Floor layers who bed carpet, vinyl or rubber sheet into wet adhesive have to press it down and drive the air out, and many still do that on their knees. I want a hand-pushed floor roller they can use standing up. Plan on 1,500 a year, at about 80 dollars each to make.

It should cover at least 400 mm per pass and still fit between fixtures 520 mm apart. The adhesive needs at least 0.4 N per mm of width, averaged across the roller. A fitter can keep up about 400 N of effort per stroke, for maybe half a million strokes over the tool's life. Now and then someone will put their full weight, 800 N, on whatever they can lean on, and it mustn't stay bent. It gets carried up stairs in one hand, so 5.5 kg at most. The hand that steers should be 750 to 950 mm above the floor, and in small bathrooms the tool can't take more than 1,050 mm front to back in use.

Edges are where the complaints come from. It has to press to within 30 mm of a wall ahead, and reach the back of a toe recess under kitchen units, 80 mm high and 75 mm deep. Nothing hard may scratch a skirting alongside. Fitters steer it round corners, and it mustn't drag or mark the fresh covering, or leave oil or grease on it. Sites run from 5 to 40 °C and the rolling parts have to stay free throughout. It will get adhesive on it, be washed with water and go back in the van wet.

# The design

**What the floor and the fitter ask for**

At 400 mm wide, 0.4 N/mm is 160 N on the floor, or 16 kg of dead weight. The limit is 5.5 kg, so the fitter's own weight must make the pressure. The frame has two load cases: 400 N for half a million strokes, and 800 N once in a while without permanent set.

**Getting body weight onto the rollers**

1. *Two grips, with the tool as a lever.* With a single grip at the top, the push must point along the line from hand to axle. At a comfortable 44° that sends as much force forward as down, and the roller runs away. A steeper shaft helps, but brings the fitter's feet up to the rollers. So one hand holds a top grip as the pivot, and the other leans on a side grip lower down.

2. *Place of the side grip.* Its middle is 366 mm behind the axle; the top grip's is 859 mm behind. The floor gets (859 − 366)/859 = 0.57 of the push. At 400 N that is 230 N, or 0.50 N/mm over 460 mm.

3. *The side grip lies across the shaft.* A plain stub out to one side would put the hand at least 72 mm off centre. At 800 N that tips the head with 58 Nm, while 459 N on a 460 mm head resists only 459 × 460/6 = 35 Nm before one end begins to lift. The side handle therefore goes out, up and back, and its grip is centred over the shaft. Its corners are mitred, to keep the upright only 80 mm off centre, or 93 mm at its outer face. Full weight at the foot of the upright turns the head over only at 0.46 × 230 = 106 mm. A curl of 62.5 mm radius would reach 149 mm, where the head turns over at 0.52 × 230 = 119 mm and can throw the fitter; bends of 50 mm radius would leave almost nothing in hand.

**Four rollers instead of one**

4. *Split for steering.* In a quarter turn, the ends of one 460 mm roller should travel 720 mm apart, so it scrubs the covering. Four separate 110 mm rollers cut that to about 170 mm each. Their rims have a 1 mm radius.

5. *50 mm diameter.* The contact line is then 25 mm from a wall ahead.

6. *Acetal on a dry steel axle.* Solid steel rollers of this size would weigh 6 kg by themselves. Acetal ones weigh 1.1 kg together, take up little water and need no grease. The bore is 16.5 mm on a 16 mm axle.

7. *The legs stand between the rollers.* A fork at the outer ends would hold the head off the skirting and let a 16 mm axle bow about 0.9 mm at 800 N. With a leg between each inner and outer roller, the axle's ends bend less than 0.1 mm. The price is an unrolled strip of about 9 mm at each leg and 3 mm in the middle.

**Reaching under the units**

8. *A low bend in the shaft.* A straight tube from axle to this top grip stands 90 mm high at the mouth of the recess and hits the unit. With the hand down at 750 mm and the full 1,050 mm of length used, it still stands about 78 mm high, which leaves only 2 mm. Instead the shaft leaves the yoke at 28°, then bends up to 52°. At 75 mm in, it is 66 mm high. A second bend brings the top grip almost level, 847 mm up.

**A frame that lasts half a million strokes**

9. *Tube 25 x 3 in S355.* The worst section is just below the side handle: 459 N × 464 mm = 213 Nm, over a section modulus of 1,022 mm³, gives 209 MPa at 800 N. A 2 mm wall gives 277 MPa, which also stays below yield. Life decides. For a welded joint rated at 71 MPa for two million cycles, 400 N strokes give about 630,000 cycles with the 3 mm wall and 270,000 with 2 mm. The thicker wall costs about 0.8 kg. The side handle's lower corner carries 400 N × 127 mm = 51 Nm, or 50 MPa; rated at only half the 71 MPa, its weld still gives about 700,000 cycles.

10. *Blunt saddle tips.* The side handle's notched end stops 8 mm from the shaft's axis, which keeps its weld off the outermost fibres.

11. *Yoke of 35 x 5 flat*, 237 mm wide, with round leg ends that clear the floor by 7.5 mm.

**Keeping the rollers on, free and off the paint**

12. *Washers clamp on the axle.* The axle is 434 mm long, 3 mm more than the legs and outer rollers need, so tight screws cannot pinch a roller. Washer and screw sit in a 14 mm deep recess in the roller's end.

13. *3 mm of end play for each pair.* A bent and welded yoke holds about ±1 mm. Adding the other tolerances, the coating and 20 K of warming, the outer pair keeps 0.3 mm at worst and the inner pair 1.0 mm. Closer play would mean shimming each tool by hand, which the cost aim doesn't allow.

14. *A keyed axle.* A flat on the axle sits in a D-shaped hole in the far leg, so the axle can't turn and wear the coated holes. The flat faces up, away from the side the rollers bear on.

**How each piece is made at 1,500 a year**

- Shaft: sawn and bent on a CNC mandrel bender. Both bends lie in one plane, on one die of 80 mm radius. A 4 mm vent is drilled under the side handle.
- Side handle: the same tube, sawn into three lengths, mitred at 45° and MIG welded all round at both corners, with the saddle milled to fit the shaft. This takes two more welds, but no second bending die.
- Yoke: laser cut and bent twice on the brake. A stamping die doesn't pay at this volume. Two 5 mm holes in the back take jig pins that locate the shaft by its bore, and later drain it.
- Frame: MIG welded, then powder coated at 80 µm. The leg holes are 16.5 mm so that the coated holes still pass the axle.
- Axle: 16 mm bright C45 bar, with its diameter left as drawn; faced, tapped M6, flat milled, zinc plated.
- Rollers: turned from acetal rod, skin and bore in one chucking so that they run true. Walls of nearly 17 mm are too thick to mould well.

**Bought parts**

- Two closed-end finger grips for 25 mm tube. A mould of our own, at an estimated 13,500 dollars, would add 9 dollars to each tool in the first year.
- Two M6 penny washers, 25 x 1.5.
- Two M6 x 12 socket screws with a locking patch, since nothing else holds the ends.

**Order of assembly**

1. Weld the side handle's corners, then the shaft to the yoke and the side handle to the shaft; degrease, drain and coat.
2. Screw a washer to the axle's round end and slide on an outer roller, recess toward the washer.
3. Lay the inner rollers between the legs and push the axle through, flat end first.
4. Add the second outer roller, washer and screw. The yoke holds the axle, so one key is enough.
5. Warm the grips and push them home, ridges down.
6. Check free spin and end play.

**Check against the brief**

- Width of 400 mm or more, through 520 mm: met; 459 to 462 mm as the rollers float.
- 0.4 N/mm at 400 N: met on average, 0.50.
- 800 N without set: met by calculation for a push on the middle of the side grip, 209 MPa against 355. On the top grip, with the rollers against a wall, it bends the shaft by 800/sin 44° × 97 mm = 112 Nm, about half as much. Full weight on the side grip's end or on the upright tips the head onto one end, and is to be tested. By calculation it doesn't turn the head over: the upright stands 80 mm off centre, against 106 mm.
- Half a million strokes: to be tested. The estimate is 630,000, but at 800 N every time it falls to about 80,000. First samples must be cycled.
- 5.5 kg: met, 4.8 kg.
- Steering hand at 750 to 950 mm: met, 847 mm.
- Use standing up: not shown yet. The side grip is only 606 mm up, so fitters must try it before release; if they have to stoop too far, it must move up the shaft.
- 1,050 mm front to back: met, 944 mm.
- Within 30 mm of a wall: met, 25 mm.
- Toe recess: met, 66 mm high at its mouth.
- Skirting: met; the screw heads stay at least 1.5 mm inside the roller ends at the greatest play.
- No dragging or marking: to be tested on fresh covering.
- No oil or grease: met, the bearings run dry.
- Free from 5 to 40 °C: met by calculation for clean, dry rollers, with 0.3 mm of end play left; to be tested after long soaking.
- Adhesive and washing: to be tested. The bearings are unsealed, but the rollers come off with one 5 mm key.
- 80 dollars: not costed. Stock grips, turned rollers, laser-cut flat and unshimmed play serve it.

Weak spots I accept:
- End play can reach 5 mm, so the rollers will rattle.
- The strips under the legs need an overlapping pass. A step of half the width would lay one strip on another, so the instructions say a third. Beside a wall that is 153 mm and skips the strip 114 mm out, so there, and between close fixtures, they say 50 mm.
- The grips are held only by their stretch: an estimated 170 N against some 50 N of drag, still to be tested.
- The tool doesn't stand up by itself.

design.py (build123d, millimetres) builds the pieces and their assembly, and ends with product, the parts list, where each made piece names the folder of its shop programs. Its other words: bodies: what moves as one, the first standing still; joins: how the copies of a body hold; joints: a tree, each at 0 in the pose drawn; rolls: how it runs on the floor; order: each copy with the way it comes from, and how far; show: about six seconds of the product at work; stands: false if it is held, hung or bolted down; along: threaded on before the wire is fixed; carries: the load of its use; yearly: how many are made in a year; spec: the ratings, loads, sizes and flows of such a product; tolerances: datums, sizes and fits that matter, by piece.

FILE: design.py
"""Stand-up floor pressure roller: four plastic rollers on one axle, under a welded tube frame with two grips."""
from build123d import *


# Rollers
ROLLER_D = 50
ROLLER_L = 110
ROLLER_EDGE = 1  # radius, so that the ends leave no line in the covering
HUB_D, HUB_H = 24, 1  # thrust faces that keep the rims off the yoke and off each other
BORE_D = 16.5  # dry plain bearing on stock bar
BORE_CHAMFER = 0.5
RECESS_D = 26.5
RECESS_DEPTH = 14
END_PLAY = 3  # of each pair; takes up the scatter of the bent yoke, its coat and 20 K of warmth without fitting

# Axle and what holds it
AXLE_D = 16  # h9 bright bar
AXLE_CHAMFER = 1
FLAT_DEPTH, FLAT_L = 1.5, 108  # keys the axle in the far leg; it faces up, where the rollers do not bear
SCREW_D, SCREW_L = 6, 12  # ISO 4762 M6, length
SCREW_HEAD_D, SCREW_HEAD_H, SCREW_KEY, SCREW_SOCKET = 10, 6, 5, 3.3
THREAD_DEPTH = 17
TAP_DRILL_D, TAP_DRILL_DEPTH = 5, 21
WASHER_HOLE, WASHER_D, WASHER_T = 6.4, 25, 1.5  # penny washer M6

# Yoke
YOKE_T = 5
YOKE_H = 35
YOKE_R = 7.5  # inside the bends
YOKE_REACH = 40  # axle to the outside of the back
YOKE_HOLE = 16.5  # 0.3 of play on the axle once both are coated
KEY_Z = YOKE_HOLE / 2 - FLAT_DEPTH  # the straight side of the far hole
PILOT_D, PILOT_ANGLE = 5, 45  # two jig pins pass through the back and centre the shaft by its bore; their holes then drain it
YOKE_INSIDE = 2 * (ROLLER_L + 2 * HUB_H) + END_PLAY
YOKE_W = YOKE_INSIDE + 2 * YOKE_T

# Tubes: straights and bends, on the centre line
TUBE_D = 25
TUBE_WALL = 3
TUBE_CHAMFER = 0.5  # leads the grips on
BEND_R = 80
FOOT_L, FOOT_BEND, RUN_L, TOP_BEND, TOP_L = 79, 24, 908, 53, 162
FOOT_RISE = 28  # of the yoke and the shaft's foot, in the working pose
SIDE_AT = 542  # up the straight run
SIDE_OUT = 80  # shaft's axis to the upright's; full weight there turns the head over only from 106
SIDE_UP = 125  # shaft's axis to the side grip's
SADDLE_TIP = 8  # shaft's axis to the saddle's blunt tips, which keep the weld off the shaft's outermost fibres
VENT_D = 4  # under the saddle, in the shaft's neutral plane: drains and vents the side handle
PILOT_R = TUBE_D / 2 - TUBE_WALL - PILOT_D / 2

# Grips: stock finger grips for 25 mm tube, drawn as sold, before the tube stretches them
GRIP_D = 29
GRIP_L = 120
GRIP_BORE = 24
GRIP_FLOOR = 3
GRIP_END_R = 2
GRIP_CAP_D, GRIP_CAP_H = 22, 0.5  # raised disc on the closed end
GRIP_LIP_D, GRIP_LIP_L, GRIP_LIP_R = 27, 10, 0.5  # the mouth tapers to a thin lip
RIDGES, RIDGE_FIRST, RIDGE_PITCH = 3, 47, 23  # from the mouth
RIDGE_H = 2.5
RIDGE_R, RIDGE_HALF_L = 13.5, 15  # each ridge is the crown of a spheroid

# Places along the axle, from its middle
INNER_Y = END_PLAY / 6 + HUB_H  # the inner pair shares its play among three gaps
OUTER_Y = YOKE_W / 2 + END_PLAY / 4 + HUB_H  # and the outer pair among four
AXLE_L = YOKE_W + 2 * (HUB_H + ROLLER_L - RECESS_DEPTH) + END_PLAY  # the washers clamp on the axle, clear of the rollers
SIDE_BACK = SIDE_OUT + GRIP_L / 2 - GRIP_FLOOR  # centres the side grip over the shaft
ON_BASE = (Align.CENTER, Align.CENTER, Align.MIN)


def shaft_path():
    with BuildLine() as path:
        foot = Line((0, 0), (FOOT_L, 0))
        lower = JernArc(foot @ 1, foot % 1, BEND_R, FOOT_BEND)
        run = PolarLine(lower @ 1, RUN_L, FOOT_BEND)
        upper = JernArc(run @ 1, run % 1, BEND_R, -TOP_BEND)
        top = PolarLine(upper @ 1, TOP_L, FOOT_BEND - TOP_BEND)
    return path.wire(), run, top


def make_shaft():
    path, run, _ = shaft_path()
    with BuildPart() as shaft:
        with BuildSketch(Plane.YZ):
            Circle(TUBE_D / 2)
            Circle(TUBE_D / 2 - TUBE_WALL, mode=Mode.SUBTRACT)
        sweep(path=path)
        chamfer([end.outer_wire().edge() for end in shaft.faces().filter_by(GeomType.PLANE)], TUBE_CHAMFER)
        with Locations(run @ (SIDE_AT / RUN_L)):
            Cylinder(VENT_D / 2, TUBE_D, align=(Align.CENTER, Align.CENTER, Align.MAX), mode=Mode.SUBTRACT)
    return shaft.part


def make_side_handle():
    with BuildPart() as handle:
        with BuildLine() as path:
            Polyline((SADDLE_TIP, 0), (SIDE_OUT, 0), (SIDE_OUT, SIDE_UP), (SIDE_OUT - SIDE_BACK, SIDE_UP))
        with BuildSketch(Plane.YZ.offset(SADDLE_TIP)):
            Circle(TUBE_D / 2)
            Circle(TUBE_D / 2 - TUBE_WALL, mode=Mode.SUBTRACT)
        sweep(path=path.wire(), transition=Transition.RIGHT)  # mitred corners, welded all round
        chamfer([end.outer_wire().edge() for end in handle.faces().filter_by(GeomType.PLANE)], TUBE_CHAMFER)
        Hole(TUBE_D / 2)  # the saddle that sits on the shaft
    return handle.part


def make_yoke():
    with BuildPart() as yoke:
        with BuildSketch(Plane.XZ):  # side view: the legs end round between the rollers
            Circle(YOKE_H / 2)
            Rectangle(YOKE_REACH, YOKE_H, align=(Align.MIN, Align.CENTER))
            Circle(YOKE_HOLE / 2, mode=Mode.SUBTRACT)
        extrude(amount=YOKE_W / 2, both=True)
        fillet(yoke.edges().filter_by(Axis.Z).group_by(Axis.X)[-1], YOKE_R + YOKE_T)
        with BuildSketch():  # the room between the legs
            RectangleRounded(2 * (YOKE_REACH - YOKE_T), YOKE_INSIDE, YOKE_R)
        extrude(amount=YOKE_H, both=True, mode=Mode.SUBTRACT)
        with BuildSketch(Plane.XZ.offset(-YOKE_W / 2)):  # makes the far hole a D
            Circle(YOKE_HOLE / 2)
            split(bisect_by=Plane.ZX.offset(KEY_Z))
        extrude(amount=YOKE_T)
        with BuildSketch(Plane.YZ.offset(YOKE_REACH)):
            with PolarLocations(PILOT_R, 2, start_angle=-90 - PILOT_ANGLE, angular_range=2 * PILOT_ANGLE, endpoint=True):
                Circle(PILOT_D / 2)
        extrude(amount=-YOKE_T, mode=Mode.SUBTRACT)
    return yoke.part


def make_axle():
    with BuildPart() as axle:
        Cylinder(AXLE_D / 2, AXLE_L)
        chamfer(axle.edges().filter_by(GeomType.CIRCLE), AXLE_CHAMFER)
        with Locations(*axle.faces().filter_by(Plane.XY)):
            Hole(SCREW_D / 2, THREAD_DEPTH)
            Hole(TAP_DRILL_D / 2, TAP_DRILL_DEPTH)
        with Locations((0, AXLE_D / 2, -AXLE_L / 2)):
            Box(AXLE_D, 2 * FLAT_DEPTH, FLAT_L, align=ON_BASE, mode=Mode.SUBTRACT)
    return axle.part


def roller_body(hubs):
    with BuildPart() as roller:
        Cylinder(ROLLER_D / 2, ROLLER_L, align=ON_BASE)
        fillet(roller.edges().filter_by(GeomType.CIRCLE), ROLLER_EDGE)
        with BuildSketch(*roller.faces().filter_by(Plane.XY).sort_by(Axis.Z)[:hubs]):
            Circle(HUB_D / 2)
        extrude(amount=HUB_H, taper=45)
        Hole(BORE_D / 2)
        chamfer(roller.edges(Select.LAST).filter_by(GeomType.CIRCLE), BORE_CHAMFER)
    return roller.part


def make_inner_roller():
    return roller_body(hubs=2)


def make_outer_roller():
    with BuildPart() as roller:
        add(roller_body(hubs=1))
        with Locations((0, 0, ROLLER_L)):
            Hole(RECESS_D / 2, RECESS_DEPTH)  # sinks washer and screw below the end face
        chamfer(roller.edges(Select.LAST).filter_by(GeomType.CIRCLE).sort_by(Axis.Z)[-1], BORE_CHAMFER)
    return roller.part


def make_grip():
    with BuildPart() as grip:
        Cylinder(GRIP_D / 2, GRIP_L - GRIP_CAP_H, align=ON_BASE)
        fillet(grip.edges().sort_by(Axis.Z)[-1], GRIP_END_R)
        chamfer(grip.edges().sort_by(Axis.Z)[0], (GRIP_D - GRIP_LIP_D) / 2, GRIP_LIP_L, reference=grip.faces().sort_by(Axis.Z)[0])
        fillet(grip.edges().sort_by(Axis.Z)[0], GRIP_LIP_R)
        Cylinder(GRIP_CAP_D / 2, GRIP_L, align=ON_BASE)
        ridge_x = GRIP_D / 2 + RIDGE_H - RIDGE_R
        with BuildSketch(Plane.XZ):
            with Locations(*[(ridge_x, RIDGE_FIRST + i * RIDGE_PITCH) for i in range(RIDGES)]):
                Ellipse(RIDGE_R, RIDGE_HALF_L)
            split(bisect_by=Plane.YZ.offset(ridge_x), keep=Keep.BOTTOM)
        revolve(axis=Axis((ridge_x, 0, 0), (0, 0, 1)))
        Cylinder(GRIP_BORE / 2, GRIP_L - GRIP_FLOOR, align=ON_BASE, mode=Mode.SUBTRACT)
        chamfer(grip.edges().group_by(Axis.Z)[0].sort_by(SortBy.RADIUS)[0], BORE_CHAMFER)
    return grip.part


def make_screw():
    with BuildPart() as screw:
        Cylinder(SCREW_HEAD_D / 2, SCREW_HEAD_H, align=ON_BASE)
        with BuildSketch():
            Circle(SCREW_D / 2)
        extrude(amount=-SCREW_L)
        chamfer(screw.edges().filter_by(GeomType.CIRCLE).sort_by(Axis.Z)[::3], SCREW_D / 10)
        with BuildSketch(Plane.XY.offset(SCREW_HEAD_H)):
            RegularPolygon(SCREW_KEY / 2, 6, major_radius=False)
        extrude(amount=-SCREW_SOCKET, mode=Mode.SUBTRACT)
    return screw.part


def make_washer():
    with BuildPart() as washer:
        Cylinder(WASHER_D / 2, WASHER_T, align=ON_BASE)
        fillet(washer.edges().sort_by(Axis.Z)[-1], WASHER_T / 5)
        Hole(WASHER_HOLE / 2)
    return washer.part


# The working pose: the axle lies along y, and the shaft rises toward +x
AXLE_AT = Pos(0, 0, ROLLER_D / 2)
ENDS = [AXLE_AT * Rot(90, 0, 0), AXLE_AT * Rot(-90, 0, 0)]  # z points out of the near and the far end
YOKE_AT = AXLE_AT * Rot(0, -FOOT_RISE, 0)
SHAFT_AT = YOKE_AT * Pos(YOKE_REACH, 0, 0) * Rot(90, 0, 0)
RUN, TOP = (SHAFT_AT * line for line in shaft_path()[1:])
HANDLE_AT = Plane(RUN @ (SIDE_AT / RUN_L), x_dir=(0, 1, 0), z_dir=RUN % 0).location
SIDE_GRIP = (HANDLE_AT * Pos(0, SIDE_UP, 0)).position
GRIPS = [Plane(TOP @ 1 - (TOP % 1) * (GRIP_L - GRIP_FLOOR), x_dir=Vector(0, 1, 0).cross(TOP % 1), z_dir=TOP % 1),
         Plane(SIDE_GRIP + (0, GRIP_L / 2, 0), x_dir=(0, 0, -1), z_dir=(0, -1, 0))]  # ridges downward

if __name__ == "__main__":
    inner, outer, grip = make_inner_roller(), make_outer_roller(), make_grip()
    washer, screw = make_washer(), make_screw()
    assembly = Compound(children=[
        YOKE_AT * make_yoke(),  # Yoke-1
        SHAFT_AT * make_shaft(),  # Shaft-1
        HANDLE_AT * make_side_handle(),  # Side handle-1
        YOKE_AT * Rot(90, 0, 0) * make_axle(),  # Axle-1
        *[end * Pos(0, 0, INNER_Y) * inner for end in ENDS],  # Inner roller
        *[end * Pos(0, 0, OUTER_Y) * outer for end in ENDS],  # Outer roller
        *[end * Pos(0, 0, AXLE_L / 2) * washer for end in ENDS],  # End washer
        *[end * Pos(0, 0, AXLE_L / 2 + WASHER_T) * screw for end in ENDS],  # End screw with thread lock
        *[place.location * grip for place in GRIPS],  # Grip
    ])

RED, IVORY = "#76263f paint", "#d3d0c4 plastic"
NEAR, FAR, FRONT = [0, -1, 0], [0, 1, 0], [-1, 0, 0]
WHEELS = {"near outer": "Outer roller-1", "near inner": "Inner roller-1", "far inner": "Inner roller-2", "far outer": "Outer roller-2"}
THRUST_R = (HUB_D + BORE_D) / 4  # middle of the thrust faces
PUSH = 800  # newtons at the most: the fitter's whole weight on the side grip; a working stroke takes 300 to 500

product = {
    "name": "Floor pressure roller",
    "yearly": 1500,
    "pieces": {
        "Yoke": {"folder": "yoke", "material": "structural steel S355", "finish": RED},  # the cold-forming grade S355MC
        "Shaft": {"folder": "shaft", "material": "structural steel S355", "finish": RED},
        "Side handle": {"folder": "side_handle", "material": "structural steel S355", "finish": RED},
        "Axle": {"folder": "axle", "material": "steel C45", "finish": "zinc steel"},
        "Inner roller": {"folder": "inner_roller", "material": "acetal (POM)", "finish": IVORY},
        "Outer roller": {"folder": "outer_roller", "material": "acetal (POM)", "finish": IVORY},
        "Grip": {"bought": f"finger grip for {TUBE_D} mm tube, closed end, {GRIP_L} long, black", "material": "TPE", "finish": "#232126 plastic", "grams": 28},
        "End washer": {"bought": "large or penny washer M6, 25 x 1.5, zinc steel", "material": "mild steel", "finish": "zinc steel", "grams": 5.4},
        "End screw with thread lock": {"bought": f"ISO4762 M{SCREW_D}x{SCREW_L} 8.8, with locking patch DIN 267-28", "finish": "zinc steel"},
    },
    # The axle cannot turn in the yoke; it floats endwise, so that the outer rollers share their play
    "bodies": {"frame": ["Yoke-1", "Shaft-1", "Side handle-1"], **{name: [copy] for name, copy in WHEELS.items()}},
    "joins": [["Shaft-1", "Yoke-1", "weld"], ["Side handle-1", "Shaft-1", "weld"],  # 3 mm MIG fillets all round; beads left undrawn
              ["Grip-1", "Shaft-1", "press"], ["Grip-2", "Side handle-1", "press"]],  # pushed home warm and held by their stretch; the air leaves by vent and drains
    "joints": [{"name": name, "type": "hinge", "on": "frame", "moves": name, "at": list(AXLE_AT.position), "axis": FAR} for name in WHEELS],
    "rolls": {"along": FRONT, "wheels": [list(wheel) for wheel in WHEELS.items()]},
    "order": [
        {"put": ["Yoke-1"]},
        {"put": ["Shaft-1"], "from": list(Plane(YOKE_AT).x_dir), "travel": 30},
        {"put": ["Side handle-1"], "from": FAR, "travel": 30},  # the welded frame is coated before anything else goes on
        {"put": ["Inner roller-1", "Inner roller-2"], "from": FRONT, "travel": 60},  # they lie on the bench between the legs until the axle is in
        {"group": "axle", "steps": [
            {"put": ["Axle-1"]},
            {"put": ["End washer-1"], "from": NEAR, "travel": 10},
            {"put": ["End screw with thread lock-1"], "from": NEAR, "travel": 20},
            {"put": ["Outer roller-1"], "from": FAR, "travel": 460}]},
        {"put": ["@axle"], "from": NEAR, "travel": 350},  # flat end first
        {"put": ["Outer roller-2"], "from": FAR, "travel": 110},
        {"put": ["End washer-2"], "from": FAR, "travel": 20},
        {"put": ["End screw with thread lock-2"], "from": FAR, "travel": 35},
        {"put": ["Grip-1"], "from": list(TOP % 1), "travel": 120},
        {"put": ["Grip-2"], "from": NEAR, "travel": 120},
    ],
    "show": [{"move": {"roll": 500}, "seconds": 3}, {"move": {"roll": 0}, "seconds": 3}],
    "carries": [{"on": ["Grip-2"], "newtons": PUSH}],  # shared by the floor and the hand on the top grip
    "stands": False,  # held by both grips
    "tolerances": {  # the sizes that set the end play; the yoke's holds after welding
        "Axle": {"general": "ISO 2768-mK", "datums": [[AXLE_D / 3, 0, AXLE_L / 2]],
                 "features": [{"at": [AXLE_D / 2, 0, 0], "size": "h9"}, {"at": [AXLE_D / 3, 0, -AXLE_L / 2], "place": 0.2}]},
        "Yoke": {"general": "ISO 2768-mK", "datums": [[YOKE_HOLE, YOKE_INSIDE / 2, 0]],
                 "features": [{"at": [YOKE_HOLE, -YOKE_INSIDE / 2, 0], "place": 1}]},
        "Inner roller": {"general": "ISO 2768-mK", "datums": [[THRUST_R, 0, -HUB_H]],
                         "features": [{"at": [THRUST_R, 0, ROLLER_L + HUB_H], "place": 0.15}]},
        "Outer roller": {"general": "ISO 2768-mK", "datums": [[THRUST_R, 0, -HUB_H]],
                         "features": [{"at": [THRUST_R, 0, ROLLER_L - RECESS_DEPTH], "place": 0.15}]},
    },
    "spec": {"size": [None, 460, None], "grams": 4800, "loads": [{"on": "Grip-2", "newtons": PUSH, "way": [0, 0, -1], "at": list(SIDE_GRIP)}]},
}
